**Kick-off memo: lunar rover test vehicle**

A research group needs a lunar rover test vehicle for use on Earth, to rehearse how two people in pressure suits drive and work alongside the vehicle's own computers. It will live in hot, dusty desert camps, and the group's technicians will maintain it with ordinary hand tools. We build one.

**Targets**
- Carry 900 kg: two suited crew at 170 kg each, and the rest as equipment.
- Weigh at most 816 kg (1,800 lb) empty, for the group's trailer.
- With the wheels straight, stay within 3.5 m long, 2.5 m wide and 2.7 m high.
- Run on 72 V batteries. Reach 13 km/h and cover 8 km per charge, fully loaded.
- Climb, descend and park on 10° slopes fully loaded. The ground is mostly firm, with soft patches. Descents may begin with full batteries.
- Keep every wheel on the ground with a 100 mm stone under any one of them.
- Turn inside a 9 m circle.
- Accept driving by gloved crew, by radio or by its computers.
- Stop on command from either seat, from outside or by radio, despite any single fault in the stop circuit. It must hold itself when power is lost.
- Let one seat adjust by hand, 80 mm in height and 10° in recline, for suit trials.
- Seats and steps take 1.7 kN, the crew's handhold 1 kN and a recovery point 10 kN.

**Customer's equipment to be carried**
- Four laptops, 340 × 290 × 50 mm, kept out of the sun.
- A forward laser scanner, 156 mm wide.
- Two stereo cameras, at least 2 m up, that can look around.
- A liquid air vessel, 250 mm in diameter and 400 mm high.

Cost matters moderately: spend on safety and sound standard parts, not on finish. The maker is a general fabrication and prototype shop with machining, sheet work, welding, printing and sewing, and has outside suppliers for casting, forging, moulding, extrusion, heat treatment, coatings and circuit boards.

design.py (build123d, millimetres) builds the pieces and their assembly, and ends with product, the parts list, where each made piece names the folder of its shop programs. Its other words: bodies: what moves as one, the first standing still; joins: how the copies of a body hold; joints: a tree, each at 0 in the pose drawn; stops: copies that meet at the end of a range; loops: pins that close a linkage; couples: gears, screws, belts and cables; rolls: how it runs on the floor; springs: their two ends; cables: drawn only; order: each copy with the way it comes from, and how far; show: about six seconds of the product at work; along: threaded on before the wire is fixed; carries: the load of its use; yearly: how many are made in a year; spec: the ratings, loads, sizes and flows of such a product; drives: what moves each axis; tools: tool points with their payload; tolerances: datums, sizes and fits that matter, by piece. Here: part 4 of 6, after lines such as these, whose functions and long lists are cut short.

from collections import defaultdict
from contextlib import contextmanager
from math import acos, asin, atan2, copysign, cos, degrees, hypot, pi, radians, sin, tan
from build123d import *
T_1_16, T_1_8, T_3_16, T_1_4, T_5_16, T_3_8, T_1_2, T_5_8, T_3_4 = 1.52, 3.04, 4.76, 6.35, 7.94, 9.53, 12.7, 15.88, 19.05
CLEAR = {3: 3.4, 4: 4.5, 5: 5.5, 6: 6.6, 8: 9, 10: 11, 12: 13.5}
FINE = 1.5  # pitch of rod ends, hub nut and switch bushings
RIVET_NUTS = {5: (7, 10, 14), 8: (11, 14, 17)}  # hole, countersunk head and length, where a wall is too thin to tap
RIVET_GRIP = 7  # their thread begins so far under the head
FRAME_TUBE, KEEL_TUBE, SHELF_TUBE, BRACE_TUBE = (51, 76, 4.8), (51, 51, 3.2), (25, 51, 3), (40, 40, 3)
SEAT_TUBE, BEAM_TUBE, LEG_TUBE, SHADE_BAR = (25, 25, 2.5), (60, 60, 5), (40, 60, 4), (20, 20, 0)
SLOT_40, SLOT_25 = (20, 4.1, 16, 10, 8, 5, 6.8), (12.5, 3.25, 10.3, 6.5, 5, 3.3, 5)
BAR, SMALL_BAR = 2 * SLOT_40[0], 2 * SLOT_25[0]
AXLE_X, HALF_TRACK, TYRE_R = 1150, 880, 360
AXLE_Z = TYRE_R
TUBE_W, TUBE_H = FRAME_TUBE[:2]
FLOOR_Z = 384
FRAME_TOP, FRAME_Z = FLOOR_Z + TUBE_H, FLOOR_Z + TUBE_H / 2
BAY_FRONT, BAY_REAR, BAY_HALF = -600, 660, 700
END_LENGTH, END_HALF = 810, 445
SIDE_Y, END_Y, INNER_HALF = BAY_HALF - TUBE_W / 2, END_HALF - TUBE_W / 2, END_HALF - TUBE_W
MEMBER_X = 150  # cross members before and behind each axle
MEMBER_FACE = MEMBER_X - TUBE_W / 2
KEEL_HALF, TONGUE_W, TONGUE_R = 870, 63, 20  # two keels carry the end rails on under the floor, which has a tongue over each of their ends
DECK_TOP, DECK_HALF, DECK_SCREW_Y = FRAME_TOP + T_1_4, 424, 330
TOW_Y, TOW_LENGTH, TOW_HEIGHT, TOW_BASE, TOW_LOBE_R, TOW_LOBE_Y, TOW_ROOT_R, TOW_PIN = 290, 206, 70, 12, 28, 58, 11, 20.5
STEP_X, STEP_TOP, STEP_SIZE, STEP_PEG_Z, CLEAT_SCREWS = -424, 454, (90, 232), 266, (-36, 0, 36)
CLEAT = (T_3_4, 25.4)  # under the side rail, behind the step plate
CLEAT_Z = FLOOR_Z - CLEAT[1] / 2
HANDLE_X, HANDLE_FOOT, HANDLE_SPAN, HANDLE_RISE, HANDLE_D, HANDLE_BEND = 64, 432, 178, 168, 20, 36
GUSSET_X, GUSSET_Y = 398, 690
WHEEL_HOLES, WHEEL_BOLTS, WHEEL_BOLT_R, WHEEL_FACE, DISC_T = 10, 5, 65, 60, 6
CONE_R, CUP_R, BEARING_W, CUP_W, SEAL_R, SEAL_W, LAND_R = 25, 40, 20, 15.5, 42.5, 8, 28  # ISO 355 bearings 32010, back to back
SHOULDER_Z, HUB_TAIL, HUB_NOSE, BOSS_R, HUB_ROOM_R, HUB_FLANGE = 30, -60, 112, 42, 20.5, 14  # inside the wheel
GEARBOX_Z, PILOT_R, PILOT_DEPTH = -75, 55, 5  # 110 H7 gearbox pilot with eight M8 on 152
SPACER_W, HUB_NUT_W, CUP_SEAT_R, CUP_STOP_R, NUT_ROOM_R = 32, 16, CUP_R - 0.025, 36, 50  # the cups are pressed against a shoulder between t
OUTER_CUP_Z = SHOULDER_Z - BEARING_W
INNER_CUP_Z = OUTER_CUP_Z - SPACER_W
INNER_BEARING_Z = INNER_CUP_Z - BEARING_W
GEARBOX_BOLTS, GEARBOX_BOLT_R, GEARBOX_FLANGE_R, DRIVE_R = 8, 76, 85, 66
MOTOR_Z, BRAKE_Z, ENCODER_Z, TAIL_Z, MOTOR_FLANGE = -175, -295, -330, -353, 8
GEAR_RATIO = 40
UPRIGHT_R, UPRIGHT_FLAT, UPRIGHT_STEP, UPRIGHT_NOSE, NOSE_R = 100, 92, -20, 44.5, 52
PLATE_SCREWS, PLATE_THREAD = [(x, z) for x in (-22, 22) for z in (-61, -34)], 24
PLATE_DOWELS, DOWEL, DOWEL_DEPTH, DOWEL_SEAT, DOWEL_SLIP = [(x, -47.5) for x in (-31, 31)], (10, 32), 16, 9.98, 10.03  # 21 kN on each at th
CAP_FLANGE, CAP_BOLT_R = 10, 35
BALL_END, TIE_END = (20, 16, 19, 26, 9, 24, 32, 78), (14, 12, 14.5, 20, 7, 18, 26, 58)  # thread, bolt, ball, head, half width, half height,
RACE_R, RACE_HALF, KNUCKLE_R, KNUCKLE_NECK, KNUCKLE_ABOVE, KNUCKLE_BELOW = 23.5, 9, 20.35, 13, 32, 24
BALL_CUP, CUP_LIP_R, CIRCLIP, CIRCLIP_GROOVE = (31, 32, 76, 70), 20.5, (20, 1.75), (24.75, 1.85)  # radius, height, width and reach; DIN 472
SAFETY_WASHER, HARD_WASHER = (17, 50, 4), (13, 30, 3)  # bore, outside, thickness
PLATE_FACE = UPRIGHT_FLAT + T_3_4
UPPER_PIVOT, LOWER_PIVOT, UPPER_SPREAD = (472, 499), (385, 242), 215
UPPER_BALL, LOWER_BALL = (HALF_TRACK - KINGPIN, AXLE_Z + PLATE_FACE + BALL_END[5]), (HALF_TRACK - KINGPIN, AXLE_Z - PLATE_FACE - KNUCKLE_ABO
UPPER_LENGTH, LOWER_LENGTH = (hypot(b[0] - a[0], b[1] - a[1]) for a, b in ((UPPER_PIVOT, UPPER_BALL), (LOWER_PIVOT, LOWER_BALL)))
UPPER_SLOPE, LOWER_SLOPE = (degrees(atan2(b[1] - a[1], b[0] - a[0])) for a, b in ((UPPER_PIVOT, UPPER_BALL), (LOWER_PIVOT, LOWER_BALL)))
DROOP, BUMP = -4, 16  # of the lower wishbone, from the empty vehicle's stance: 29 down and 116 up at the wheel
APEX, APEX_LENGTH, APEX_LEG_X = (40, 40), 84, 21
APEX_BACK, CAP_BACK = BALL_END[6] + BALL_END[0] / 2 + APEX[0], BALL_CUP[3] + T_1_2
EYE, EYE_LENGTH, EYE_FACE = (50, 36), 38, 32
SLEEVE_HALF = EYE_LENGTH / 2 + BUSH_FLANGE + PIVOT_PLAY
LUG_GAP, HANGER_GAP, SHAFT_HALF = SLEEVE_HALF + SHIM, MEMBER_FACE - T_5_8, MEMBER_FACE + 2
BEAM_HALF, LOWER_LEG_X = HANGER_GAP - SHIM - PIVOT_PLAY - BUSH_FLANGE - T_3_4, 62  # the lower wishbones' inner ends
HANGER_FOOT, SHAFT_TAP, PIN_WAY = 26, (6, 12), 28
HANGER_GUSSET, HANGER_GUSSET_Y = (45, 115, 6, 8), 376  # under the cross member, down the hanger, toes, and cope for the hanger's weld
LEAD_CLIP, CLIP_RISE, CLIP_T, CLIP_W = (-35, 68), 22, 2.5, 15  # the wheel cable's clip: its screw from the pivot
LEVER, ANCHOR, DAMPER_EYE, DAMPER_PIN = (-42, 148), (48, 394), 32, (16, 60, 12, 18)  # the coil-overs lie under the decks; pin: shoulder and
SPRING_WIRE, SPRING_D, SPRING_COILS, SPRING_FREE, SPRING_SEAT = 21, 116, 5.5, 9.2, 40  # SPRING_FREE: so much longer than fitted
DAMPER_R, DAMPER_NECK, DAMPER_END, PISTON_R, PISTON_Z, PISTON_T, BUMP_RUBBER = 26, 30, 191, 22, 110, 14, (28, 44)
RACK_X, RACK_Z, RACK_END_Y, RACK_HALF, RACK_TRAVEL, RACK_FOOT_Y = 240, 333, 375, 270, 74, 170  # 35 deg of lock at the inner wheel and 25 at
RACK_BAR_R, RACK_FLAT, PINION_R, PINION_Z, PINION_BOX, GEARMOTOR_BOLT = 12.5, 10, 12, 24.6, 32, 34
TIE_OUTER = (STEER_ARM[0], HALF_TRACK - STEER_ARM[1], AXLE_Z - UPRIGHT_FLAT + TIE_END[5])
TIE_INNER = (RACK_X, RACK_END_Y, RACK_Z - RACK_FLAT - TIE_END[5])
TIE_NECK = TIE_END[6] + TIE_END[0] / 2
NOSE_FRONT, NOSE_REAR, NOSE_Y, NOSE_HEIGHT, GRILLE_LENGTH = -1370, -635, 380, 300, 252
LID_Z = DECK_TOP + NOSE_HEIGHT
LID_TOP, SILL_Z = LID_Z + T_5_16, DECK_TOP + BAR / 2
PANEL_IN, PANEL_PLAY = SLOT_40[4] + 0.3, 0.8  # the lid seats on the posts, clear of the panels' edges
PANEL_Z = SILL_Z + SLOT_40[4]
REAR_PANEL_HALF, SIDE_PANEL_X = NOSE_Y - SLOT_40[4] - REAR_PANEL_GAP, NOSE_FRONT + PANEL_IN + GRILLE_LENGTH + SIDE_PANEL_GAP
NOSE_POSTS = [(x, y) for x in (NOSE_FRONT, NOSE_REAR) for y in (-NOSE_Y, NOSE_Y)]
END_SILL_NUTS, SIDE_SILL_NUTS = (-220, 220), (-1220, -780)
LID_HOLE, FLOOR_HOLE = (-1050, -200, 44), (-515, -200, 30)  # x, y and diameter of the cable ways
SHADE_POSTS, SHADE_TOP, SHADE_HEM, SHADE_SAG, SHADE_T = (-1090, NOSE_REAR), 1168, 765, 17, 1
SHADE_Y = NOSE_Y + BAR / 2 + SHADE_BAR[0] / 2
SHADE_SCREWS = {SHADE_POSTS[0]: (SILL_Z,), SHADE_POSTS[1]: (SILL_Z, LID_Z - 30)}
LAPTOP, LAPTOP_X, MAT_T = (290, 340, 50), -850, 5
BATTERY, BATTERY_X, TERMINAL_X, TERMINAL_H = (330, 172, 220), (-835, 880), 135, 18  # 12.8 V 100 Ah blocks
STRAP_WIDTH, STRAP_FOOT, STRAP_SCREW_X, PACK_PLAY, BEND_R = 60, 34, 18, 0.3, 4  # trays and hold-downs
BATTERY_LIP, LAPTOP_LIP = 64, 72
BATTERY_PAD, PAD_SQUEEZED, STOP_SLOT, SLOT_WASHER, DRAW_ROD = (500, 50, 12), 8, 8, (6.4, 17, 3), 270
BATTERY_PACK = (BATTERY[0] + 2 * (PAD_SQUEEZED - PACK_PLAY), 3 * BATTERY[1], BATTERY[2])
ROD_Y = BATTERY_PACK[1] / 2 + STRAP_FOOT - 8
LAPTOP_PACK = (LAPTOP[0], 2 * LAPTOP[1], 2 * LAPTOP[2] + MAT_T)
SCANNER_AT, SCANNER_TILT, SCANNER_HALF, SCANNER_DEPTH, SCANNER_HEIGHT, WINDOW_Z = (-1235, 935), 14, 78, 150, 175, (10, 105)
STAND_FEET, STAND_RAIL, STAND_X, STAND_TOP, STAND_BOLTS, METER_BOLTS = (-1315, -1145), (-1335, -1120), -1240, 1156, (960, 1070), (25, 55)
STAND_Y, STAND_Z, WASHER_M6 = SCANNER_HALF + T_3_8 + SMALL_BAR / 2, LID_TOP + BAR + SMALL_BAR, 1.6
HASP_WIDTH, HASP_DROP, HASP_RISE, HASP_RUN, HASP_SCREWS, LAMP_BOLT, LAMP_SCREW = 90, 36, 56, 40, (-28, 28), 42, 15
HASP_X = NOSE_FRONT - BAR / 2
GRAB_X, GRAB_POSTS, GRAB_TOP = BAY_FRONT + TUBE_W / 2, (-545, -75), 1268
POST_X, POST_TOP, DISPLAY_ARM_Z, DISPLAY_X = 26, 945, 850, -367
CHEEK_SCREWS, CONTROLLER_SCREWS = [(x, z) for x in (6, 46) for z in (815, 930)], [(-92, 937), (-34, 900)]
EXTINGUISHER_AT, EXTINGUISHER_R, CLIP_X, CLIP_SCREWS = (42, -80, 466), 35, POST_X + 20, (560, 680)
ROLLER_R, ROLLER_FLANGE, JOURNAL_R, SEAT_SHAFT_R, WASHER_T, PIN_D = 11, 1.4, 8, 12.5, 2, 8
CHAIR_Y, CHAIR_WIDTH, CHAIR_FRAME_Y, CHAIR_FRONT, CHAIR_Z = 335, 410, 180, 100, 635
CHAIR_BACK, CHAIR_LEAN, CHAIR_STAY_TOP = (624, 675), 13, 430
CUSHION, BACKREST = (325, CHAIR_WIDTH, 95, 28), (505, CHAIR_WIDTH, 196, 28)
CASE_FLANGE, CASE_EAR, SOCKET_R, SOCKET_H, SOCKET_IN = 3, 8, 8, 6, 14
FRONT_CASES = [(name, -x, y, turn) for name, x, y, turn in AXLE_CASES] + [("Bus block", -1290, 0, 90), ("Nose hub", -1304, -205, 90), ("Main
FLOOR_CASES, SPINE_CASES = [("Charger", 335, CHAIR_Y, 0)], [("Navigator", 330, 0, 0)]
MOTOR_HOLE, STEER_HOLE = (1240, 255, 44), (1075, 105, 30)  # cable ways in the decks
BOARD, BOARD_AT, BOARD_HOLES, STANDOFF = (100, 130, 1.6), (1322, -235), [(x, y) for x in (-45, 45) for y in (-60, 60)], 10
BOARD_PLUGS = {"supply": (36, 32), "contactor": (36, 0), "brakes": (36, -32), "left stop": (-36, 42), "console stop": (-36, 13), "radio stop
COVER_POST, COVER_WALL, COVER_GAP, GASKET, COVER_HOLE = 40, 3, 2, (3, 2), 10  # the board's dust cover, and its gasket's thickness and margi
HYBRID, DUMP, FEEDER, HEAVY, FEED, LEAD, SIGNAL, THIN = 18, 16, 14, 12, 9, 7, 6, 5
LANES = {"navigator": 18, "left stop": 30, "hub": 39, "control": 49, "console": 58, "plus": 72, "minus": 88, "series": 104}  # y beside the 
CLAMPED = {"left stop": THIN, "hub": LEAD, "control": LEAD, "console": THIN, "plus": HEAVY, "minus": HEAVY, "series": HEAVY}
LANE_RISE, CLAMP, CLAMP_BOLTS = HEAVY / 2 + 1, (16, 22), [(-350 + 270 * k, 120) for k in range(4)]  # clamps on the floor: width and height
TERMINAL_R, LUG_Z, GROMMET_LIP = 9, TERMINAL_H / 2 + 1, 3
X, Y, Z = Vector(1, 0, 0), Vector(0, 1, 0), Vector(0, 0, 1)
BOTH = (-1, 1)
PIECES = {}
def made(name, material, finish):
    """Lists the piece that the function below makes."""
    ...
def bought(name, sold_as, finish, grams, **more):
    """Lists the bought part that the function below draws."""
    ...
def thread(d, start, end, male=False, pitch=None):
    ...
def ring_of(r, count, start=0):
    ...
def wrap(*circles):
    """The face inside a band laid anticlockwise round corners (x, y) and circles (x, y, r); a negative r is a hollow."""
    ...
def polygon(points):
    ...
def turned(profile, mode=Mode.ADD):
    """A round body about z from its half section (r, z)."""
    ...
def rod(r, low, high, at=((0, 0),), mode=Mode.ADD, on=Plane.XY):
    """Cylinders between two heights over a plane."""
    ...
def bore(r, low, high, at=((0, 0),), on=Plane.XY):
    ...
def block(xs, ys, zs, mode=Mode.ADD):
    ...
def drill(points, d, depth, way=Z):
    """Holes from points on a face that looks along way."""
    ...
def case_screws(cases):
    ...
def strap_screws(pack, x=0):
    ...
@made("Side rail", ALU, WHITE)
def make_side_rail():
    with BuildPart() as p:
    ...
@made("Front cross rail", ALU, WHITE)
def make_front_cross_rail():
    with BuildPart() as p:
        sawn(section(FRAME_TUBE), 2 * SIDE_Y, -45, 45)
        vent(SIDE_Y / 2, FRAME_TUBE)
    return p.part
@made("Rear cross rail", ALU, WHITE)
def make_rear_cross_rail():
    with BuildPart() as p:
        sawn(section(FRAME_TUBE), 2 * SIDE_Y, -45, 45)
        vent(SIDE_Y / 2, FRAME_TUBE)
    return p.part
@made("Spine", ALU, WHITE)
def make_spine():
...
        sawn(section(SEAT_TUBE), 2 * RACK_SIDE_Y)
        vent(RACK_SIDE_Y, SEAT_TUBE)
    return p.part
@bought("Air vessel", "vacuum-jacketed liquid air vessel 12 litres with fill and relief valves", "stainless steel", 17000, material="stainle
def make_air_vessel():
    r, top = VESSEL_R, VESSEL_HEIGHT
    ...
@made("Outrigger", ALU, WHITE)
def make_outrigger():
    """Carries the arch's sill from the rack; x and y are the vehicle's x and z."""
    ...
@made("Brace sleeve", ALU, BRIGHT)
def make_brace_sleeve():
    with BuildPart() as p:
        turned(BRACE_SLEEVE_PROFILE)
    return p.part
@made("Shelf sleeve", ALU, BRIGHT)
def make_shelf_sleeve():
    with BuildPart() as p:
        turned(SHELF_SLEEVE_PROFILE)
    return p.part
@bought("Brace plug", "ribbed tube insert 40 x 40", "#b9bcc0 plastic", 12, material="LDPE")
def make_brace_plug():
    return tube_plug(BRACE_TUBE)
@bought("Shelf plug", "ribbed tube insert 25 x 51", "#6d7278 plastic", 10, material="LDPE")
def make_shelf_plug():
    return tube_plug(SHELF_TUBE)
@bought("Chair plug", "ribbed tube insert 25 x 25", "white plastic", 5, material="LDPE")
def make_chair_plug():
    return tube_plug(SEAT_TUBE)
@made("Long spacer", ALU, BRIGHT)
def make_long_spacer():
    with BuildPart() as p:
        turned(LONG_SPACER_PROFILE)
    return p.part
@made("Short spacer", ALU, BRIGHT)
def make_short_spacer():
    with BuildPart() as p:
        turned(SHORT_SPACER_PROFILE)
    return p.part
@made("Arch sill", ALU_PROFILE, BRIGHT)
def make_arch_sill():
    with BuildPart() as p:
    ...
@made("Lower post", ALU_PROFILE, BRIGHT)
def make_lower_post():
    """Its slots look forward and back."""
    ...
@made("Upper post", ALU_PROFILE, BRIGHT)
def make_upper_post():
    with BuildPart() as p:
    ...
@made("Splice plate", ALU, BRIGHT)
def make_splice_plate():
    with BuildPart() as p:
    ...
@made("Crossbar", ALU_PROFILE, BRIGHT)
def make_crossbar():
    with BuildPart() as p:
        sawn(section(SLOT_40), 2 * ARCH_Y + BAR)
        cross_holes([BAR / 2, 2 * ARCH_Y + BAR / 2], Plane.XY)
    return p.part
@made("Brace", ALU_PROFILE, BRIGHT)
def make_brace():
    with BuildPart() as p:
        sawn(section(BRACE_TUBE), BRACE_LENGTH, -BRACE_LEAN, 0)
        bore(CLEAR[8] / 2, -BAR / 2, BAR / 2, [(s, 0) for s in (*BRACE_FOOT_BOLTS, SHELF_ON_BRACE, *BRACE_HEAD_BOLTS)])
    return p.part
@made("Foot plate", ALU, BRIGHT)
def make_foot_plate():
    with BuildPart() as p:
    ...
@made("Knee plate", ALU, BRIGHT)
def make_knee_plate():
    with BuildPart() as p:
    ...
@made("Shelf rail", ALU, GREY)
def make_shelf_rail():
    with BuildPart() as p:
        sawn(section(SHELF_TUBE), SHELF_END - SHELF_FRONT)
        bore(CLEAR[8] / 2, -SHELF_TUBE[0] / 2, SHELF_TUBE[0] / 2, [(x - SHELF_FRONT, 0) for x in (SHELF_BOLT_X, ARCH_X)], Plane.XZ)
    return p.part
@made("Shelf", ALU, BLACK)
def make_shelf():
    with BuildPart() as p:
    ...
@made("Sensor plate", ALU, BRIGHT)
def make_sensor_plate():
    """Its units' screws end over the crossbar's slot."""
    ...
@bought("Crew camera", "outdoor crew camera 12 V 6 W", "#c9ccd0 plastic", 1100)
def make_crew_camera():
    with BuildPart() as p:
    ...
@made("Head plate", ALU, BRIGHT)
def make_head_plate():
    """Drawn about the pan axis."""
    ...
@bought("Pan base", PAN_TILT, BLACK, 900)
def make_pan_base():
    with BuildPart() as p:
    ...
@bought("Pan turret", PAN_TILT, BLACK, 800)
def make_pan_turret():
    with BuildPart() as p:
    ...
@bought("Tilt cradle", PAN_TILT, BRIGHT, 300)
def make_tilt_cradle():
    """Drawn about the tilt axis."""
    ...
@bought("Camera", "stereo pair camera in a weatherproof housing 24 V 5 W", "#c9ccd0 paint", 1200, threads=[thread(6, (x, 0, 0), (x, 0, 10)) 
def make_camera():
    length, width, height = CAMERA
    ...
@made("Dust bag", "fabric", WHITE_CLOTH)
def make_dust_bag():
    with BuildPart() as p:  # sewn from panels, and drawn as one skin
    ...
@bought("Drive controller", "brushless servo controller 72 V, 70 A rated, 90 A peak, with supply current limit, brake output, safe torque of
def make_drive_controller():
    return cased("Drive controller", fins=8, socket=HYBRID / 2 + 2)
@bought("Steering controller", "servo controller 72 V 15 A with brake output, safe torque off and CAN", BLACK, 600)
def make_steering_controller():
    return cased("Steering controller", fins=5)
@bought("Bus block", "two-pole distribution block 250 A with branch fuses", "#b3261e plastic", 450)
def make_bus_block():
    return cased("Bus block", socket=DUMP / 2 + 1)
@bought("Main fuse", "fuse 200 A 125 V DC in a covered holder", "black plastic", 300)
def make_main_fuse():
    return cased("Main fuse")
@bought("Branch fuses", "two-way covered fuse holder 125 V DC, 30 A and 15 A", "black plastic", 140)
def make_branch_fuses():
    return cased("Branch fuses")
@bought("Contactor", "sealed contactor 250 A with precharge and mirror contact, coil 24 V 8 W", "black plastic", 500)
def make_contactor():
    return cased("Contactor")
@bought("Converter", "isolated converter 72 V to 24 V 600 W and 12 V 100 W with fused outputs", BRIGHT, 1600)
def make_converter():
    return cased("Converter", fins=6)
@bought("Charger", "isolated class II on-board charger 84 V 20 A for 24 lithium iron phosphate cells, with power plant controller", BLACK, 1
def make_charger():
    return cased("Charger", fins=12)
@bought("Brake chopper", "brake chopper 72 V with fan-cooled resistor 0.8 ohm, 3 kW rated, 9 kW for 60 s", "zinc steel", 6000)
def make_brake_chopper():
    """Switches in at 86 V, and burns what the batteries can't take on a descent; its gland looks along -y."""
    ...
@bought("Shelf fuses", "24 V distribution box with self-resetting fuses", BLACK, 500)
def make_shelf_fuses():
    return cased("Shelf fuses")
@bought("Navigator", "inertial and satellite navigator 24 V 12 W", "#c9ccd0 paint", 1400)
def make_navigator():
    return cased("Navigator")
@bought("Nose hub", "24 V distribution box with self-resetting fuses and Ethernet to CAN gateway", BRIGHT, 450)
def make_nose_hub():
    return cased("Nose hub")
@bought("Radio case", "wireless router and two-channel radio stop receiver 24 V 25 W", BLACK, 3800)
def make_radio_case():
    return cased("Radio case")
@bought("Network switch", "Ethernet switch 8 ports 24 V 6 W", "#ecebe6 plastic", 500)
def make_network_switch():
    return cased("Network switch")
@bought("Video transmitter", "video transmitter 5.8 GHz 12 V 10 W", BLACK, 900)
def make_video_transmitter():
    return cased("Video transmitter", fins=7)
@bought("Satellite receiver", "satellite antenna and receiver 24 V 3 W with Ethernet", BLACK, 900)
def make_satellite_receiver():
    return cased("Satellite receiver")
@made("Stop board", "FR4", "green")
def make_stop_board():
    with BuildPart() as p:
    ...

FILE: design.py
def hexagon_spacer(height):
    with BuildPart() as p:
        with BuildSketch():
            RegularPolygon(2.75, 6, major_radius=False)
        extrude(amount=height)
        rod(1.5, -5, 0)
        bore(1.5, height - 7, height)
    return p.part


def spacer_threads(height):
    return [thread(3, (0, 0, 0), (0, 0, -5), True), thread(3, (0, 0, height), (0, 0, height - 7))]


@bought("Board post", "hexagon spacer M3 x 10, male and female", "stainless steel", 2, threads=spacer_threads(STANDOFF))
def make_board_post():
    return hexagon_spacer(STANDOFF)


@bought("Cover post", "hexagon spacer M3 x 40, male and female", "stainless steel", 8, threads=spacer_threads(COVER_POST))
def make_cover_post():
    return hexagon_spacer(COVER_POST)


COVER_SIZE, COVER_TOP = [size + 2 * (2 + COVER_WALL) for size in BOARD[:2]], STANDOFF + BOARD[2] + COVER_POST + COVER_WALL


@made("Board cover", "ASA", "#3a3d42 plastic")
def make_board_cover():
    """Its posts set the height, so that its rim squeezes the gasket by a third; drawn from the deck."""
    with BuildPart() as p:
        with BuildSketch(Plane.XY.offset(COVER_GAP)):
            RectangleRounded(*COVER_SIZE, COVER_WALL + 2)
        extrude(amount=COVER_TOP - COVER_GAP)
        offset(amount=-COVER_WALL, openings=p.faces().sort_by(Axis.Z)[0])
        bore(CLEAR[3] / 2, COVER_TOP - COVER_WALL, COVER_TOP, BOARD_HOLES)
        bore(COVER_HOLE / 2, COVER_TOP - COVER_WALL, COVER_TOP, BOARD_PLUGS.values())
    return p.part


@made("Cover gasket", "foam", "black foam")
def make_cover_gasket():
    t, margin = GASKET
    with BuildPart() as p:
        with BuildSketch():
            RectangleRounded(*(size + 2 * margin for size in COVER_SIZE), COVER_WALL + 2 + margin)
            RectangleRounded(*(size - 2 * (COVER_WALL + margin) for size in COVER_SIZE), 1, mode=Mode.SUBTRACT)
        extrude(amount=t)
    return p.part


def grommet(hole, t, wall=GROMMET_LIP):
    """z = 0 is the panel's upper face."""
    r, lip = hole / 2, hole / 2 + wall
    with BuildPart() as p:
        turned([(r - wall, wall), (lip, wall), (lip, 0), (r, 0), (r, -t), (lip, -t), (r, -t - wall), (r - wall, -t - wall)])
    return p.part


@bought("Motor grommet", "open grommet for a 44 hole in 6.4", "black rubber", 12, material="rubber EPDM")
def make_motor_grommet():
    return grommet(MOTOR_HOLE[2], T_1_4)


@bought("Steering grommet", "open grommet for a 30 hole in 6.4", "black rubber", 8, material="rubber EPDM")
def make_steering_grommet():
    return grommet(STEER_HOLE[2], T_1_4)


@bought("Lid grommet", "open grommet for a 44 hole in 8", "black rubber", 13, material="rubber EPDM")
def make_lid_grommet():
    return grommet(LID_HOLE[2], T_5_16)


@bought("Floor grommet", "open grommet for a 30 hole in 4.8", "black rubber", 7, material="rubber EPDM")
def make_floor_grommet():
    return grommet(FLOOR_HOLE[2], T_3_16)


@bought("Cover grommet", "membrane grommet for a 10 hole in 3, cables 4 to 7", "black rubber", 1, material="rubber EPDM")
def make_cover_grommet():
    return grommet(COVER_HOLE, COVER_WALL, 1.4)


@bought("Terminal boot", "insulating terminal boot for a 35 mm2 lug", "#b3261e rubber", 8, material="rubber EPDM")
def make_terminal_boot():
    """The cable leaves along +x."""
    with BuildPart() as p:
        rod(TERMINAL_R + 3, 0, TERMINAL_H + 3)
        chamfer(p.edges().group_by(Axis.Z)[-1], 2)
        rod(HEAVY / 2 + 2, 0, TERMINAL_R + 7, [(0, LUG_Z)], on=Plane.YZ)
        bore(0.96 * TERMINAL_R, 0, TERMINAL_H)
        bore(HEAVY / 2 + 0.3, 0, TERMINAL_R + 7, [(0, LUG_Z)], Plane.YZ)
    return p.part


@made("Cable clamp", "ASA", "#3a3d42 plastic")
def make_cable_clamp():
    """Holds the cables to the floor beside the spine; x and y are the vehicle's y and z."""
    (width, height), bolt = CLAMP, CLAMP_BOLTS[0][1]
    with BuildPart() as p:
        with BuildSketch():
            add(wrap((LANES["left stop"] - 1, 0), (bolt + 9, 0), (bolt + 7, height - 2, 2), (LANES["left stop"] + 1, height - 2, 2)))
            for lane, d in CLAMPED.items():
                with Locations((LANES[lane], 0)):
                    SlotCenterToCenter(2 * LANE_RISE, d + 0.2, rotation=90, mode=Mode.SUBTRACT)
        extrude(amount=width)
        drill([(bolt, height, width / 2)], CLEAR[5], height, Y)
    return p.part


@bought("Cable clip", "rubber-lined P-clip 18 x 15 for M6", "zinc steel", 14)
def make_cable_clip():
    """Drawn about its screw; the cable runs along y."""
    r = HYBRID / 2 + CLIP_T
    with BuildPart() as p:
        block((-8, CLIP_RISE), (-CLIP_W / 2, CLIP_W / 2), (0, CLIP_T))
        rod(r, -CLIP_W / 2, CLIP_W / 2, [(CLIP_RISE, r + 0.1)], on=Plane.XZ)
        bore(HYBRID / 2 + 0.1, -CLIP_W, CLIP_W, [(CLIP_RISE, r + 0.1)], Plane.XZ)
        bore(CLEAR[6] / 2, 0, CLIP_T)
    return p.part


# ---------------------------------------------------------------- standard screws and nuts
def rivet_nut(d):
    """z = 0 is the face of the wall."""
    hole, head, length = RIVET_NUTS[d]
    with BuildPart() as p:  # without the collar that it folds up behind the wall
        turned([(d / 2 + 0.2, 0), (head / 2, 0), (hole / 2, (hole - head) / 2), (hole / 2, -length), (d / 2, -length), (d / 2, -RIVET_GRIP), (d / 2 + 0.2, -RIVET_GRIP)])
    return p.part


def rivet_thread(d):
    return [thread(d, (0, 0, -RIVET_GRIP), (0, 0, -RIVET_NUTS[d][2]))]


@bought("Rivet nut M5", "countersunk steel rivet nut M5, grip 4 to 6", "zinc steel", 2, threads=rivet_thread(5))
def make_rivet_nut_m5():
    return rivet_nut(5)


@bought("Rivet nut M8", "countersunk steel rivet nut M8, grip 4.5 to 6.5", "zinc steel", 6, threads=rivet_thread(8))
def make_rivet_nut_m8():
    return rivet_nut(8)


@bought("Washer", "ISO7089 M6", "zinc steel", 1)
def make_washer():
    with BuildPart() as p:
        rod(6, 0, WASHER_M6)
        bore(3.2, 0, WASHER_M6)
    return p.part


@bought("Slot washer", "heavy washer DIN 7349 6.4 x 17 x 3", "zinc steel", 5)
def make_slot_washer():
    return ring(*SLOT_WASHER)


@bought("Rod washer", "washer ISO 7093 8.4 x 24 x 2", "zinc steel", 6)
def make_rod_washer():
    return ring(8.4, 24, WASHER_T)


STANDARDS = {"Cap screw": "ISO4762", "Button screw": "ISO7380", "Sunk screw": "ISO10642", "Bolt": "ISO4017", "Lock nut": "ISO7040", "Jam nut": "ISO4035"}
CAP_HEADS = {3: (5.5, 2.5), 4: (7, 3), 5: (8.5, 4), 6: (10, 5), 8: (13, 6), 10: (16, 8)}  # across, key
BUTTON_HEADS = {3: (5.7, 1.65, 2), 4: (7.6, 2.2, 2.5), 5: (9.5, 2.75, 3), 6: (10.5, 3.3, 4), 8: (14, 4.4, 5)}  # across, high, key
HEXAGONS = {5: (8, 3.5, 6.2), 6: (10, 4, 7), 8: (13, 5.3, 9.2), 12: (18, 7.5, 14.4), 14: (21, 8.8, 16), 16: (24, 10, 18), 20: (30, 12.5, 22)}  # across flats, head, lock nut


def hexagon(flats, low, high, mode=Mode.ADD):
    extrude(Plane.XY.offset(low) * polygon(ring_of(flats / 3 ** 0.5, 6)), high - low, dir=Z, mode=mode)


def make_screw(kind, d, length):
    with BuildPart() as p:
        turned([(0, -length), (d / 2 - 0.5, -length), (d / 2, 0.5 - length), (d / 2, 0), (0, 0)])
        if kind == "Bolt":
            hexagon(HEXAGONS[d][0], 0, HEXAGONS[d][1])
        elif kind == "Cap screw":
            across, key = CAP_HEADS[d]
            turned([(0, 0), (across / 2, 0), (across / 2, 0.9 * d), (across / 2 - 0.1 * d, d), (0, d)])
            hexagon(key, d / 2, d, Mode.SUBTRACT)
        elif kind == "Button screw":
            across, high, key = BUTTON_HEADS[d]
            turned([(0, 0), (across / 2, 0), (across / 2, 0.15 * high), (0.42 * across, 0.55 * high), (0.65 * key, high), (0, high)])
            hexagon(key, 0.3 * high, high, Mode.SUBTRACT)
        else:
            turned([(0, -0.62 * d), (d / 2, -0.62 * d), (1.12 * d, 0), (0, 0)])
            hexagon(BUTTON_HEADS[d][2], -0.4 * d, 0, Mode.SUBTRACT)
    return p.part


def make_nut(kind, d):
    flats, _, high = HEXAGONS[d]
    with BuildPart() as p:
        if kind == "Jam nut":
            hexagon(flats, 0, d / 2)
        else:
            hexagon(flats, 0, 0.74 * high)
            rod(0.46 * flats, 0, high)
        bore(d / 2, 0, high)
    return p.part


# ---------------------------------------------------------------- layout, in the order of assembly
# Every screw without a lock nut is set with threadlocker; suspension bolts are class 10.9. Hub caps and gearboxes seat on flange sealant.
PLACES, BODIES, JOINS, STEPS = defaultdict(list), defaultdict(list, chassis=[]), [], [[]]
JOINTS, LOOPS, COUPLES, STOPS, SPRINGS, DRIVES, TOOLS, ROLLING = [], [], [], [], [], [], [], []


def frame(origin, z=Z, x=None):
    return Plane(origin, x_dir=x, z_dir=z).location if x is not None or Vector(z) != Z else Pos(origin)


def spot(place, *point):
    return [round(v, 3) for v in (place * Pos(*point)).position]


def heading(place, way=Z):
    return Vector(spot(place, *way * 1000)).sub(place.position).normalized()


def listed(way):
    return [round(v, 5) + 0 for v in way]


def beside(side, inner, t, x=0, z=0, angle=0, middle=0):
    """An upright plate along the vehicle, with its inner face so far to one side of middle."""
    return Location((x, middle + (inner + t if side > 0 else -inner), z), (90, 0, 0)) * Rot(Z=angle)


def athwart(side, inner, t, y=0, z=0, middle=0):
    """An upright plate across the vehicle, with its inner face so far before or behind middle."""
    return frame((middle + (inner if side > 0 else -inner - t), y, z), X, Y)


def copy(name, place, body="chassis", **joins):
    PLACES[name].append(place)
    label = f"{name}-{len(PLACES[name])}"
    BODIES[body].append(label)
    for how, others in joins.items():
        JOINS.extend([label, other, how] for other in ([others] if isinstance(others, str) else others))
    return label


def step(labels, way, travel):
    STEPS[-1].append({"put": labels, "from": listed(way), "travel": travel} if STEPS[-1] else {"put": labels})
    return labels


def put(name, place, way=Z, travel=150, body="chassis", **joins):
    return step([copy(name, place, body, **joins)], way, travel)[0]


@contextmanager
def group(name, way=Z, travel=400):
    """What is put inside is built on the bench, and then brought as one."""
    STEPS.append([])
    yield
    steps = STEPS.pop()
    STEPS[-1].append({"group": name, "steps": steps})
    step([f"@{name}"], way, travel)
    if len(STEPS[-1]) == 2:
        STEPS[-1][-1] = {"put": [f"@{name}"]}


def detour(*moves):
    """The last step comes by these straight moves, from its place outward."""
    STEPS[-1][-1] = {"put": STEPS[-1][-1]["put"], "path": [listed(move) for move in moves]}

def standard(kind, size):
    PIECES.setdefault(f"{kind} {size}", {"bought": f"{STANDARDS[kind]} {size}", "finish": "zinc steel"})
    return f"{kind} {size}"


def screws(kind, d, length, points, way=Z, body="chassis", on=Location()):
    """Screws whose heads bear at points and look along way."""
    return step([copy(standard(kind, f"M{d}x{length}"), on * frame(p, way), body) for p in points], heading(on, way), length + 2)


def nuts(d, points, way=Z, body="chassis", on=Location()):
    return step([copy(standard("Lock nut", f"M{d}"), on * frame(p, way), body) for p in points], heading(on, way), 2 * d)


def bolts(kind, d, length, points, grip, way=Z, body="chassis", on=Location()):
    screws(kind, d, length, points, way, body, on)
    for p in points:
        nuts(d, [Vector(p) - way * grip], -way, body, on)


def level(points, z):
    return [(x, y, z) for x, y in points]


def upright(points, y):
    return [(x, y, z) for x, z in points]


def joint(name, kind, on, moves, at, axis, **more):
    JOINTS.append({"name": name, "type": kind, "on": on, "moves": moves, "at": list(at), "axis": listed(axis), **more})


def rivet_nuts(d, points, host, way=Z):
    step([copy(f"Rivet nut M{d}", frame(p, way), crimp=host) for p in points], way, RIVET_NUTS[d][2] + 2)


def fit_cases(cases, z, way=Z, travel=500, screw=8):
    for name, x, y, turn in cases:
        put(name, Pos(x, y, z) * Rot(Z=turn), way, travel)
    screws("Cap screw", 5, screw, level(case_screws(cases), z + CASE_FLANGE))


def fit_laptops():
    """A tray, a mat, four laptops, and the strap over them."""
    floor = LID_TOP + T_1_8
    tray_ = put("Laptop tray", Pos(LAPTOP_X, 0, LID_TOP), travel=500)
    put("Laptop mat", Pos(LAPTOP_X, 0, floor), travel=500, glue=tray_)
    for j in (0, 1):
        for k in BOTH:
            put("Laptop", Pos(LAPTOP_X, k * LAPTOP[1] / 2, floor + MAT_T + j * LAPTOP[2]), travel=500)
    put("Laptop strap", Pos(LAPTOP_X, 0, floor), travel=500)
    screws("Cap screw", 6, 12, level(strap_screws(LAPTOP_PACK, LAPTOP_X), floor + T_1_8))


def fit_grommets(name, points, z, panel):
    step([copy(name, Pos(x, y, z), snap=panel) for x, y in points], Z, 20)


def fit_switch(name, at, way, t):
    put(name, frame(at, way), way, 50)
    put("Switch nut", frame(Vector(at) - way * t, -way), -way, 42)


def close_tube(name, tube, length=0):
    """A plug in the start of a tube, or in its end at length."""
    kind, number = tube.rsplit("-", 1)
    place = PLACES[kind][int(number) - 1] * (Pos(length, 0, 0) if length else Rot(Z=180))
    put(name, place, heading(place, X), 20, press=tube)


def corner_frame(end, side):
    """On the ground under an axle's middle, with +y toward the wheel."""
    return Pos(end * AXLE_X, 0, 0) * Rot(Z=0 if side > 0 else 180)


def rack_frame(end):
    return Pos(end * (AXLE_X - RACK_X), 0, RACK_Z) * Rot(Z=180 if end > 0 else 0)


def weld_frame():
    """TIG welded on a flat table, drilled, painted as one, and given its rivet nuts. Gives the right seat's two boards."""
    rear_x = BAY_REAR - TUBE_W / 2
    spine = put("Spine", Pos(BAY_FRONT + TUBE_W, 0, FRAME_Z))
    cross = {-1: put("Front cross rail", frame((GRAB_X, -SIDE_Y, FRAME_Z), Z, Y), weld=spine), 1: put("Rear cross rail", frame((rear_x, SIDE_Y, FRAME_Z), Z, -Y), weld=spine)}
    sides = {k: put("Side rail", frame((GRAB_X, k * SIDE_Y, FRAME_Z), Z * k, X), weld=cross.values()) for k in BOTH}
    riveted = [(5, level(case_screws(SPINE_CASES), FRAME_TOP), spine, Z)]
    riveted += [(8, [(STEP_X, k * BAY_HALF, FRAME_Z)], sides[k], Y * k) for k in BOTH]
    for y in GRAB_POSTS:
        put("Grab socket", frame((GRAB_X, y, FRAME_TOP), X, Z), weld=cross[-1])
    end_rails = []
    for end, start in ((-1, BAY_FRONT), (1, BAY_REAR)):
        axle = end * AXLE_X
        rails = {k: put("End rail", frame((start, k * END_Y, FRAME_Z), Z * end * k, X * end), weld=cross[end]) for k in BOTH}
        end_rails += rails.values()
        members = {k: put("Axle member" if k == end else "Steering member", frame((axle + k * MEMBER_X, -INNER_HALF, FRAME_Z), Z, Y), weld=rails.values()) for k in BOTH}
        for k in BOTH:
            stub = put("Anchor stub", frame((axle + k * (DAMPER_EYE / 2 + T_1_2), 0, FRAME_Z), Z, X * k), weld=members[k])
            put("Anchor plate", athwart(k, DAMPER_EYE / 2, T_1_2, 0, ANCHOR[1], axle), weld=stub)
            riveted.append((8, [(axle + k * MEMBER_X, j * DECK_SCREW_Y, FRAME_TOP) for j in BOTH], members[k], Z))
        riveted.append((8, [(axle - end * MEMBER_X, y, FLOOR_Z) for _, y in RACK_FEET], members[-end], -Z))
        bar = put("Bumper" if end < 0 else "Tail bar", frame((start + end * (END_LENGTH - TUBE_W / 2), end * END_Y, FRAME_Z), Z, -Y * end), weld=rails.values())
        for k in BOTH if end < 0 else ():
            put("Tow lug", Pos(start - END_LENGTH, k * TOW_Y, FRAME_Z - TOW_HEIGHT / 2) * Rot(Z=90), -X, weld=bar)
        for side in BOTH:
            c = corner_frame(end, side)
            for k in BOTH:
                plate = put("Locking hanger" if k == end * side else "Hanger", c * athwart(k, HANGER_GAP, T_5_8, *LOWER_PIVOT), -Z, weld=members[k * side])
                put("Hanger gusset", c * frame((k * MEMBER_FACE, HANGER_GUSSET_Y + k * T_1_2 / 2, FLOOR_Z), -Y * k, X * k), -Z, weld=[plate, members[k * side]])
                for j in BOTH:
                    put("Pivot lug", c * athwart(j, LUG_GAP, T_3_8, *UPPER_PIVOT, k * UPPER_SPREAD), Y * side, weld=rails[side])
    floor = put("Floor", Pos(0, 0, FLOOR_Z - T_3_16), -Z, weld=[spine, *cross.values(), *sides.values(), *end_rails])
    for k in BOTH:  # the right side repeats the left
        put("Keel", frame((KEEL_TUBE[0] / 2 - KEEL_HALF, k * END_Y, FLOOR_Z - T_3_16 - KEEL_TUBE[0] / 2), -Y, X), -Z, weld=floor)
        put("Step cleat", Pos(STEP_X, k * (BAY_HALF - CLEAT[0] / 2), CLEAT_Z), -Z, weld=sides[k])
        put("Rail gusset", beside(k, GUSSET_Y - T_1_4, T_1_4, GUSSET_X, FRAME_TOP), weld=sides[k])
        put("Side handle", Pos(HANDLE_X, k * (BAY_HALF + HANDLE_D / 2), HANDLE_FOOT), weld=sides[k])
    post = put("Console post", frame((POST_X, 0, FRAME_TOP), X, Z), weld=spine)
    put("Post cap", Pos(POST_X, 0, POST_TOP), weld=post)
    arm = put("Display arm", Pos(DISPLAY_X, 0, DISPLAY_ARM_Z), weld=post)
    put("Display plate", frame((DISPLAY_X - T_3_8, 0, DISPLAY_ARM_Z), X, Y), -X, weld=arm)

    lean = Vector(sin(radians(CHAIR_LEAN)), 0, cos(radians(CHAIR_LEAN)))
    facing, stays, rails = Vector(-lean.Z, 0, lean.X), [], []
    for k in BOTH:
        y = CHAIR_Y + k * CHAIR_FRAME_Y
        stays.append(put("Chair stay", frame((stay_x(FLOOR_Z), y, FLOOR_Z), -Y, lean), -X, weld=floor))
        leg_ = put("Chair leg", frame((CHAIR_FRONT + SEAT_TUBE[0] / 2, y, FLOOR_Z), X, Z), weld=floor)
        rails.append(put("Chair rail", frame((CHAIR_FRONT, y, CHAIR_RAIL_Z), -Y, X), -X, weld=[leg_, stays[-1]]))
    pan_at = Pos(CHAIR_FRONT + CUSHION[0] / 2 - 5, CHAIR_Y, CHAIR_Z)
    back_at = frame(Vector(CHAIR_BACK[0], CHAIR_Y, CHAIR_BACK[1]) + lean * BACKREST[0] / 2 - facing * T_3_16, facing, lean)
    boards = (put("Chair pan", pan_at, weld=rails), pan_at), (put("Chair back", back_at, facing, weld=stays), back_at)

    riveted += [(5, upright(CHEEK_SCREWS + [(CLIP_X, z) for z in CLIP_SCREWS if k < 0], k * TUBE_W / 2), post, Y * k) for k in BOTH]
    for row in (*riveted, (5, level(CLAMP_BOLTS, FLOOR_Z), floor, Z)):
        rivet_nuts(*row)
    under_seat = [copy("Rivet nut M5", Pos(x, y, FLOOR_Z), crimp=floor) for x, y in case_screws(FLOOR_CASES)]
    STEPS[-1].append({"put": under_seat, "path": [[0, 0, 20], [-470, 0, 0], [0, 0, 1000]]})
    fit_grommets("Floor grommet", [FLOOR_HOLE[:2]], FLOOR_Z, floor)
    return boards


def fit_rod_end(name, size, place, body, ball_body):
    """A rod end with its jam nut, screwed in along its shank."""
    with group(f"{name.lower()} {len(PLACES[name + ' ball']) + 1}", heading(place, Y), 60):
        step([copy(f"{name} housing", place, body), copy(f"{name} ball", place, ball_body)], Z, 0)
        put(standard("Jam nut", f"M{size[0]}x{FINE}"), place * frame((0, -size[6], 0), -Y), heading(place, -Y), 60, body)


def fit_pin(name, washer, at, half, travel, body="chassis"):
    """Through a fork whose outer faces lie half to each side of at, with a washer on each, and a lock nut."""
    way, face = heading(at), half + HARD_WASHER[2]
    put(washer, at * Pos(0, 0, half), way, 10, body)
    put(name, at * Pos(0, 0, face), way, travel, body)
    put("Hard washer", at * Pos(0, 0, -face), -way, 35, body)
    nuts(12, [(0, 0, -face)], -Z, body, at)
    detour(-way * 35)


def wishbone_leg(name, ends, k, arm, **more):
    start, run = Vector(k * ends[0].X, ends[0].Y), Vector(k * (ends[1].X - ends[0].X), ends[1].Y - ends[0].Y)
    return put(name, arm * frame(start, -Z * k, run), **more)


def build_drive(name, hub_at, toward):
    """Upright, hub, gearbox, motor, brake and encoder of one wheel. hub_at has z outboard and y down."""
    knuckle, wheel, rotor = f"{name} upright", f"{name} wheel", f"{name} rotor"
    out = heading(hub_at)
    inward = dict(way=-out, travel=130)
    seat = put("Upright", hub_at, body=knuckle)
    for k in BOTH:
        step([copy("Dowel", hub_at * frame((x, k * (UPRIGHT_FLAT - DOWEL_DEPTH), z), Y * k), knuckle, press=seat) for x, z in PLATE_DOWELS], -Z * k, 40)
    outer, inner = hub_at * Pos(0, 0, OUTER_CUP_Z), hub_at * Pos(0, 0, INNER_CUP_Z) * Rot(X=180)
    step([copy("Bearing cup", outer, knuckle, press=seat), copy("Bearing cone", outer, wheel)], out, 60)
    put("Hub seal", hub_at * Pos(0, 0, UPRIGHT_NOSE - SEAL_W), out, 30, knuckle, press=seat)
    put("Hub", hub_at, out, 130, wheel)
    put("Cone spacer", hub_at * Pos(0, 0, INNER_CUP_Z), body=wheel, **inward)
    step([copy("Bearing cup", inner, knuckle, press=seat), copy("Bearing cone", inner, wheel)], **inward)
    put("Hub nut", hub_at * Pos(0, 0, INNER_BEARING_Z - HUB_NUT_W), body=wheel, **inward)
    put("Hub cap", hub_at * Pos(0, 0, HUB_NOSE), out, 30, wheel)
    screws("Cap screw", 6, 20, level(ring_of(CAP_BOLT_R, WHEEL_BOLTS, 36), HUB_NOSE + CAP_FLANGE), Z, wheel, hub_at)
    motor_at = hub_at * Rot(Z=180 if toward > 0 else 0)  # the cable leaves on the side away from the tie rod
    _, output, pinion = step([copy("Gearbox case", hub_at, knuckle), copy("Gearbox output", hub_at, wheel), copy("Gearbox input", motor_at, rotor)], **inward)
    screws("Cap screw", 8, 30, level(ring_of(GEARBOX_BOLT_R, GEARBOX_BOLTS), GEARBOX_Z - 12), -Z, knuckle, hub_at)
    motor = step([copy("Motor stator", motor_at, knuckle), copy("Motor rotor", motor_at, rotor)], **inward)
    screws("Cap screw", 6, 20, level(MOTOR_BOLTS, MOTOR_Z - MOTOR_FLANGE), -Z, knuckle, motor_at)
    step([copy("Brake body", motor_at, knuckle), copy("Brake disc", motor_at, rotor)], **inward)
    screws("Cap screw", 5, 45, level(BRAKE_BOLTS, ENCODER_Z), -Z, knuckle, motor_at)
    put("Motor encoder", motor_at, body=knuckle, **inward)
    screws("Cap screw", 4, 10, level(ENCODER_BOLTS, ENCODER_Z - 4), -Z, knuckle, motor_at)
    put("Ball plate", hub_at * frame((0, -UPRIGHT_FLAT, 0), -Y, X), Z, 60, knuckle)
    put("Steering arm", hub_at * frame((0, UPRIGHT_FLAT + T_3_4 * (toward > 0), 0), -Y * toward, X * toward), -Z, 60, knuckle)
    for k in BOTH:
        screws("Cap screw", 10, 40, upright(PLATE_SCREWS, k * PLATE_FACE), Y * k, knuckle, hub_at)
    joint(wheel, "hinge", knuckle, wheel, spot(hub_at), -Y)
    joint(rotor, "hinge", knuckle, rotor, spot(hub_at, 0, 0, (MOTOR_Z + BRAKE_Z) / 2), -Y)
    COUPLES.append({"follows": rotor, "drive": wheel, "ratio": GEAR_RATIO, "between": [pinion, output], "unit": True})
    # 11 Nm rated and 16 Nm peak, through 40 to 1 at 95%; 4300 rpm is 14.5 km/h. Laden, a slope of 10 deg asks 280 Nm on firm ground and 415 on soil.
    # A controller draws 40 A at most, 2.4 kW at the wheel, so the rover climbs that soil at 7.6 km/h.
    DRIVES.append({"joint": wheel, "by": motor, "rated": 415, "peak": 600, "speed": 640, "brake": True})


def build_corner(name, end, side, rack):
    c, toward = corner_frame(end, side), -end * side
    lower, upper, knuckle, tie, damper, piston = (f"{name} {part}" for part in ("lower wishbone", "upper wishbone", "upright", "tie rod", "damper", "damper rod"))
    along, out = heading(c, X), heading(c, Y)

    arm = c * Pos(0, *LOWER_PIVOT) * Rot(X=LOWER_SLOPE)
    strut = c * frame((0, *ANCHOR), Vector(0, *lever_tip()) - Vector(0, *ANCHOR), X)
    pin_damper = lambda eye, body: fit_pin("Damper pin", "Pin washer", c * frame((0, *eye), X * toward), DAMPER_EYE / 2 + T_1_2, 79, body)
    with group(lower, -Z, 300):
        beam = put("Pivot beam", arm * Pos(-BEAM_HALF, 0, 0), body=lower)
        for k in BOTH:
            put("Spring lever", arm * athwart(k, DAMPER_EYE / 2, T_1_2), along * k, body=lower, weld=beam)
        bosses = {k: put("Beam boss", arm * athwart(k, BEAM_HALF, T_3_4), along * k, body=lower, weld=beam) for k in BOTH}
        legs = [wishbone_leg("Lower leg", LOWER_LEG, k, arm, way=out, body=lower, weld=beam) for k in BOTH]
        cap = put("Leg cap", arm * frame((0, LOWER_LENGTH - CAP_BACK, 0), Y, X), out, body=lower, weld=legs)
        ball = arm * Pos(0, LOWER_LENGTH, 0)
        cup = put("Ball cup", ball, out, body=lower, weld=cap)
        step([copy("Load joint race", ball, lower, press=cup), copy("Load joint ball", c * Pos(0, *LOWER_BALL), knuckle)], heading(ball, -Z), 70)
        put("Circlip", ball * Pos(0, 0, -RACE_HALF - CIRCLIP[1]), heading(ball, -Z), 30, lower, snap=cup)
        for k in BOTH:
            put("Pivot bush", arm * frame((k * (BEAM_HALF + T_3_4), 0, 0), X * k), along * k, 30, lower, press=bosses[k])
        with group(damper, Z, 200):
            case, rod_, _ = step([copy("Damper body", strut, damper), copy("Damper rod", strut, piston), copy("Bump rubber", strut, piston)], Z, 0)
            spring = put("Road spring", strut * Pos(0, 0, SPRING_SEAT), heading(strut, -Z), 260)
            put("Spring collar", strut * Pos(0, 0, SPRING_SEAT), heading(strut, -Z), 80, damper)
        pin_damper(lever_tip(), lower)
    for k in BOTH:
        put("Shaft shims", arm * frame((k * HANGER_GAP, 0, 0), -X * k), -Z, 60)
    put("Pivot shaft", c * frame((-toward * SHAFT_HALF, *LOWER_PIVOT), X * toward, -Y * toward), -along * toward, 2 * SHAFT_HALF + 10)
    screws("Cap screw", SHAFT_TAP[0], 25, [(-toward * (HANGER_GAP + T_5_8 / 2), LOWER_PIVOT[0], LOWER_PIVOT[1] - HANGER_FOOT)], -Z, on=c)
    pin_damper(ANCHOR, "chassis")
    clip = c * frame((-toward * HANGER_GAP, LOWER_PIVOT[0] + LEAD_CLIP[0], LOWER_PIVOT[1] + LEAD_CLIP[1]), X * toward, Z)
    put("Cable clip", clip, along * toward, 30)
    screws("Cap screw", 6, 16, [(0, 0, CLIP_T)], on=clip)
    arm = c * Pos(0, *UPPER_PIVOT) * Rot(X=UPPER_SLOPE)
    with group(upper, out):
        apex = put("Wishbone apex", arm * Pos(0, UPPER_LENGTH - APEX_BACK + APEX[0] / 2, 0), body=upper)
        eyes = {}
        for k in BOTH:
            leg_ = wishbone_leg("Upper leg", UPPER_LEG, k, arm, body=upper, weld=apex)
            eyes[k] = put("Wishbone eye", arm * Pos(k * UPPER_SPREAD, 0, 0), body=upper, weld=leg_)
        for k in BOTH:
            for j in BOTH:
                put("Pivot bush", arm * frame((k * UPPER_SPREAD + j * EYE_LENGTH / 2, 0, 0), X * j), along * j, 25, upper, press=eyes[k])
            put("Pivot sleeve", arm * frame((k * UPPER_SPREAD - SLEEVE_HALF, 0, 0), X), along * k, 60)
            for j in BOTH:
                put("Sleeve shims", arm * frame((k * UPPER_SPREAD + j * SLEEVE_HALF, 0, 0), X * j), along * j, 10)
        fit_rod_end("Ball joint", BALL_END, arm * Pos(0, UPPER_LENGTH, 0), upper, knuckle)
    PLACES["Ball joint ball"][-1] = c * Pos(0, *UPPER_BALL)
    for k in BOTH:
        fit_pin("Pivot bolt", "Hard washer", c * frame((k * UPPER_SPREAD, *UPPER_PIVOT), X * k), LUG_GAP + T_3_8, 102)

    hub_at = c * frame((0, HALF_TRACK, AXLE_Z), Y, X)
    with group(f"{name} drive", out):
        build_drive(name, hub_at, toward)
    for (y, z), k, collar, length in ((LOWER_BALL, -1, KNUCKLE_BELOW, 80), (UPPER_BALL, 1, BALL_END[5], 70)):
        put("Safety washer", c * frame((0, y, z + k * collar), Z * k), Z * k, 30, knuckle)
        screws("Bolt", BALL_END[1], length, [(0, y, z + k * (collar + SAFETY_WASHER[2]))], Z * k, knuckle, c)

    outer, inner = (Vector(spot(c, toward * x, y, z)) for x, y, z in (TIE_OUTER, TIE_INNER))
    way = (outer - inner).normalized()
    with group(tie, along * toward, 80):
        put("Tie rod", frame(inner + way * TIE_NECK, way), body=tie)
        for ball, k, body in ((outer, 1, knuckle), (inner, -1, rack)):
            across = (way * k).cross(Z).normalized()
            fit_rod_end("Tie end", TIE_END, frame(ball, across.cross(way * k), across), tie, body)
            PLACES["Tie end ball"][-1] = Pos(ball)
    screws("Bolt", 12, 55, [outer + Z * TIE_END[5]], Z, knuckle)
    screws("Bolt", 12, 55, [inner - Z * TIE_END[5]], -Z, rack)

    suspension = f"{name} suspension"
    joint(suspension, "hinge", "chassis", lower, spot(c, 0, *LOWER_PIVOT), along, range=[DROOP, BUMP])
    joint(f"{name} kingpin", "ball", lower, knuckle, spot(c, 0, *LOWER_BALL), Z)
    joint(upper, "hinge", "chassis", upper, spot(c, 0, *UPPER_PIVOT), along)
    joint(tie, "ball", rack, tie, spot(Pos(inner)), way)
    joint(damper, "hinge", "chassis", damper, spot(strut), along)
    joint(piston, "slide", damper, piston, spot(strut, 0, 0, PISTON_Z), heading(strut))
    LOOPS.append({"type": "ball", "between": [upper, knuckle], "at": spot(c, 0, *UPPER_BALL), "axis": listed(Z)})
    LOOPS.append({"type": "ball", "between": [tie, knuckle], "at": spot(Pos(outer)), "axis": listed(Z)})
    LOOPS.append({"between": [piston, lower], "at": spot(c, 0, *lever_tip()), "axis": listed(along)})
    STOPS.extend({"joint": suspension, "at": at, "between": [rod_, case]} for at in (DROOP, BUMP))
    SPRINGS.append({"copy": spring, "from": [damper, spot(strut, 0, 0, SPRING_SEAT)], "to": [piston, spot(strut, 0, 0, SPRING_SEAT + SPRING_FITTED)]})


def build_steering(name, end):
    at, bar, pinion = rack_frame(end), f"{name} rack", f"{name} pinion"
    way = heading(at, X)
    with group(f"{name} steering gear", -Z, 200):
        _, rack, gear = step([copy("Rack housing", at), copy("Rack bar", at, bar), copy("Rack pinion", at, pinion)], Z, 0)
        motor = step([copy("Gearmotor case", at), copy("Gearmotor output", at, pinion)], way, 50)
        screws("Cap screw", 6, 16, [(GEARMOTOR_FACE + 8, y, z) for y, z in GEARMOTOR_BOLTS], X, on=at)
        put("Steering sensor", at, -way, 30)
        screws("Cap screw", 4, 10, [(-PINION_BOX - 4, y, z) for y, z in SENSOR_BOLTS], -X, on=at)
    screws("Cap screw", 8, 30, level(RACK_FEET, FLOOR_Z - RACK_Z - RACK_FOOT_T), -Z, on=at)
    steering = f"{name} steering"
    joint(steering, "slide", "chassis", bar, spot(at), Y, range=[-RACK_TRAVEL, RACK_TRAVEL])
    joint(pinion, "hinge", "chassis", pinion, spot(at, 0, 0, PINION_Z), X)
    COUPLES.append({"follows": pinion, "drive": steering, "ratio": round(degrees(1 / PINION_R), 3), "between": [gear, rack], "unit": True})
    STOPS.extend({"joint": steering, "at": k * RACK_TRAVEL, "between": [rack, f"Rack housing-{len(PLACES['Rack housing'])}"]} for k in BOTH)
    # 0.95 Nm through 80 to 1 at 65%, on a pinion of radius 12. The brake closes with the wheels' brakes, and holds the rack against 10 kN.
    DRIVES.append({"joint": steering, "by": motor, "rated": 4100, "peak": 8000, "speed": 47, "brake": True})
    return bar


def fit_batteries(end):
    x, floor = BATTERY_X[end > 0], DECK_TOP + T_1_8
    bar_z = floor + BATTERY[2] + PAD_SQUEEZED
    with group(f"{AXLES[end]} battery tray", Z, 500):
        tray_ = put("Battery tray", Pos(x, 0, DECK_TOP))
        for k in BOTH:
            put("Battery pad", frame((x + k * (BATTERY[0] / 2 + PAD_SQUEEZED), 0, DECK_TOP + BATTERY_LIP - BATTERY_PAD[1] / 2 - 2), -X * k, Y), glue=tray_)
    for k in (-1, 0, 1):
        put("Battery", Pos(x, k * BATTERY[1], floor), travel=500)
    for k in BOTH:
        put("Battery stop", Pos(x, k * ROD_Y, floor), travel=500)
    seats = level(strap_screws(BATTERY_PACK, x), floor + T_1_2)
    step([copy("Slot washer", Pos(p)) for p in seats], Z, 10)
    screws("Cap screw", 6, 25, [Vector(p) + Z * SLOT_WASHER[2] for p in seats])
    step([copy("Draw rod", Pos(x, k * ROD_Y, floor + 1 + DRAW_ROD)) for k in BOTH], Z, 25)
    with group(f"{AXLES[end]} battery bar", Z, 100):
        bar = put("Battery bar", frame((x, -ROD_Y - BAR / 2, bar_z + SHELF_TUBE[0] / 2), X, Y))
        put("Battery pad", frame((x, 0, bar_z), -Z, Y), -Z, glue=bar)
        for length in (0, 2 * ROD_Y + BAR):
            close_tube("Shelf plug", bar, length)
    seats = [Vector(x, k * ROD_Y, bar_z + SHELF_TUBE[0]) for k in BOTH]
    step([copy("Rod washer", Pos(p)) for p in seats], Z, 22)
    nuts(8, [p + Z * WASHER_T for p in seats])
    boots = []
    for row in (-1, 0, 1):
        for pole in BOTH:
            way = -X * pole if pole == row * end else -Y * (row or pole * end)
            top = (x + pole * TERMINAL_X, row * BATTERY[1], floor + BATTERY[2])
            boots.append(copy("Terminal boot", frame(top, Z, way), press=f"Battery-{len(PLACES['Battery']) - 1 + row}"))  # it is stretched over the terminal
    step(boots, Z, 30)


def fix_deck(end):
    deck = f"{AXLES[end].capitalize()} deck-1"
    fit_grommets("Motor grommet", [(end * MOTOR_HOLE[0], k * MOTOR_HOLE[1]) for k in BOTH], DECK_TOP, deck)
    fit_grommets("Steering grommet", [(end * STEER_HOLE[0], end * STEER_HOLE[1])], DECK_TOP, deck)
    screws("Cap screw", 8, 25, [(end * AXLE_X + i * MEMBER_X, j * DECK_SCREW_Y, DECK_TOP) for i in BOTH for j in BOTH])


def slot_nut(at, opening, along, travel):
    """at lies on the bar's face; the nut slides in from along."""
    put("Slot nut", frame(Vector(at) - opening * (SLOT_40[0] - SLOT_40[2]), opening, along), along, travel)

def build_nose():
    skin, face = (T_1_4 + T_1_16) / 2, NOSE_Y + BAR / 2
    with group("nose box"):
        put("Front deck", Pos(0, 0, FRAME_TOP))
        for x in (NOSE_FRONT, NOSE_REAR):
            put("End sill", frame((x, BAR / 2 - NOSE_Y, SILL_Z), Z, Y))
            for y in END_SILL_NUTS:
                slot_nut((x, y, DECK_TOP), -Z, Y * copysign(1, y), 220)
        for k in BOTH:
            put("Side sill", Pos(NOSE_FRONT + BAR / 2, k * NOSE_Y, SILL_Z))
            for x, way in zip(SIDE_SILL_NUTS, (-X, X)):
                slot_nut((x, k * NOSE_Y, DECK_TOP), -Z, way, 200)
            slot_nut((SHADE_POSTS[0], k * face, SILL_Z), Y * k, -X, 340)
        for x, y in NOSE_POSTS:
            put("Nose post", frame((x, y, DECK_TOP), X, Z))
        screws("Sunk screw", 8, 16, level(SILL_NUTS, FRAME_TOP), -Z)
        screws("Sunk screw", 8, 25, level(NOSE_POSTS, FRAME_TOP), -Z)
        with group("front grille", Z, 320):
            grille = put("Front grille", frame((NOSE_FRONT - skin, 0, PANEL_Z), X, Y))
            for k in BOTH:
                put("Front mesh", frame((NOSE_FRONT + skin - T_1_16 * (k > 0), 0, PANEL_Z), X * k, Y * k), X, glue=grille)
        put("Rear panel", frame((NOSE_REAR - T_5_16 / 2, 0, PANEL_Z), X, Y), Z, 320, glue="End sill-2")  # only at its middle, so that it can grow both ways
        corner = (NOSE_FRONT + PANEL_IN, PANEL_Z)
        with group("side grille", Z, 320):
            grille = put("Side grille", beside(-1, NOSE_Y + skin - T_1_4, T_1_4, *corner))
            put("Side mesh", beside(-1, NOSE_Y - skin, T_1_16, *corner), Y, glue=grille)
        put("Hatch frame", beside(1, NOSE_Y - T_5_16 / 2, T_5_16, *corner), Z, 320)
        hatch = beside(1, NOSE_Y + T_5_16 / 2, T_1_16, *corner)
        put("Hatch", hatch, Y)
        screws("Button screw", 4, 8, level(HATCH_SCREWS, 0), -Z, on=hatch)
        for k in BOTH:
            put("Side panel", beside(k, NOSE_Y - T_5_16 / 2, T_5_16, SIDE_PANEL_X, PANEL_Z), Z, 320)
            for z in SHADE_SCREWS[NOSE_REAR]:
                slot_nut((NOSE_REAR, k * face, z), Y * k, Z, 320)
    fix_deck(-1)
    fit_batteries(-1)
    fit_cases(FRONT_CASES, DECK_TOP)
    fit_grommets("Lid grommet", [LID_HOLE[:2]], LID_TOP, put("Lid", Pos(0, 0, LID_Z)))
    screws("Button screw", 8, 25, level(NOSE_POSTS, LID_TOP))
    for x in STAND_FEET:
        put("Stand foot", frame((x, -STAND_Y - SMALL_BAR / 2, LID_TOP + BAR / 2), Z, Y))
    put("Lid hasp", Pos(HASP_X, 0, LID_TOP))
    screws("Button screw", 5, 10, level(HASP_BOLTS, LID_TOP + T_1_8))
    put("Work light", Pos(HASP_X + HASP_RUN + BEND_R + T_1_8, 0, LID_TOP + LAMP_BOLT))
    screws("Button screw", 5, 10, [(HASP_X + HASP_RUN + BEND_R, k * LAMP_SCREW, LID_TOP + LAMP_BOLT) for k in BOTH], -X)

    for k in BOTH:
        with group(f"scanner stand {k + 2}"):
            put("Stand rail", Pos(STAND_RAIL[0], k * STAND_Y, STAND_Z - SMALL_BAR / 2))
            put("Stand post", frame((STAND_X, k * STAND_Y, STAND_Z), Y, Z))
            screws("Cap screw", 6, 40, [(STAND_X, k * STAND_Y, STAND_Z - SMALL_BAR)], -Z)
            if k < 0:
                put("Tilt meter", Pos(STAND_X + SMALL_BAR / 2, -STAND_Y, STAND_Z), X)
                screws("Button screw", 6, 35, [(STAND_X - SMALL_BAR / 2, -STAND_Y, STAND_Z + z) for z in METER_BOLTS], -X)
            put("Scanner cheek", beside(k, SCANNER_HALF, T_3_8, STAND_X, STAND_Z), -Y * k)
            seats = [Vector(STAND_X, k * (STAND_Y + SMALL_BAR / 2), z) for z in STAND_BOLTS]
            step([copy("Washer", frame(p, Y * k)) for p in seats], Y * k, 10)
            screws("Button screw", 6, 35, [p + Y * k * WASHER_M6 for p in seats], Y * k)
    screws("Cap screw", 6, 75, level(STAND_SCREWS, STAND_Z))
    scanner = Pos(SCANNER_AT[0], 0, SCANNER_AT[1]) * Rot(Y=-SCANNER_TILT)
    step([copy(f"Scanner {part}", scanner) for part in ("housing", "window", "plug")], Z, 300)
    for k in BOTH:
        screws("Button screw", 6, 16, upright(SCANNER_BOLTS, k * (SCANNER_HALF + T_3_8)), Y * k)

    fit_laptops()
    rails = []
    for k in BOTH:
        with group(f"shade frame {k + 2}"):
            rails.append(put("Shade rail", frame((SHADE_POSTS[0], k * SHADE_Y, SHADE_TOP - SHADE_BAR[0] / 2), -Y, X)))
            for name, x in zip(("Front shade post", "Rear shade post"), SHADE_POSTS):
                put(name, frame((x, k * SHADE_Y, DECK_TOP), Y, Z), -Z, weld=rails[-1])
        screws("Button screw", 8, 30, [(x, k * (SHADE_Y + SHADE_BAR[0] / 2), z) for x, zs in SHADE_SCREWS.items() for z in zs], Y * k)
    put("Sunshade", Pos(sum(SHADE_POSTS) / 2, 0, SHADE_HEM), Z, 400, glue=rails)  # it peels off adhesive hook-and-loop tape
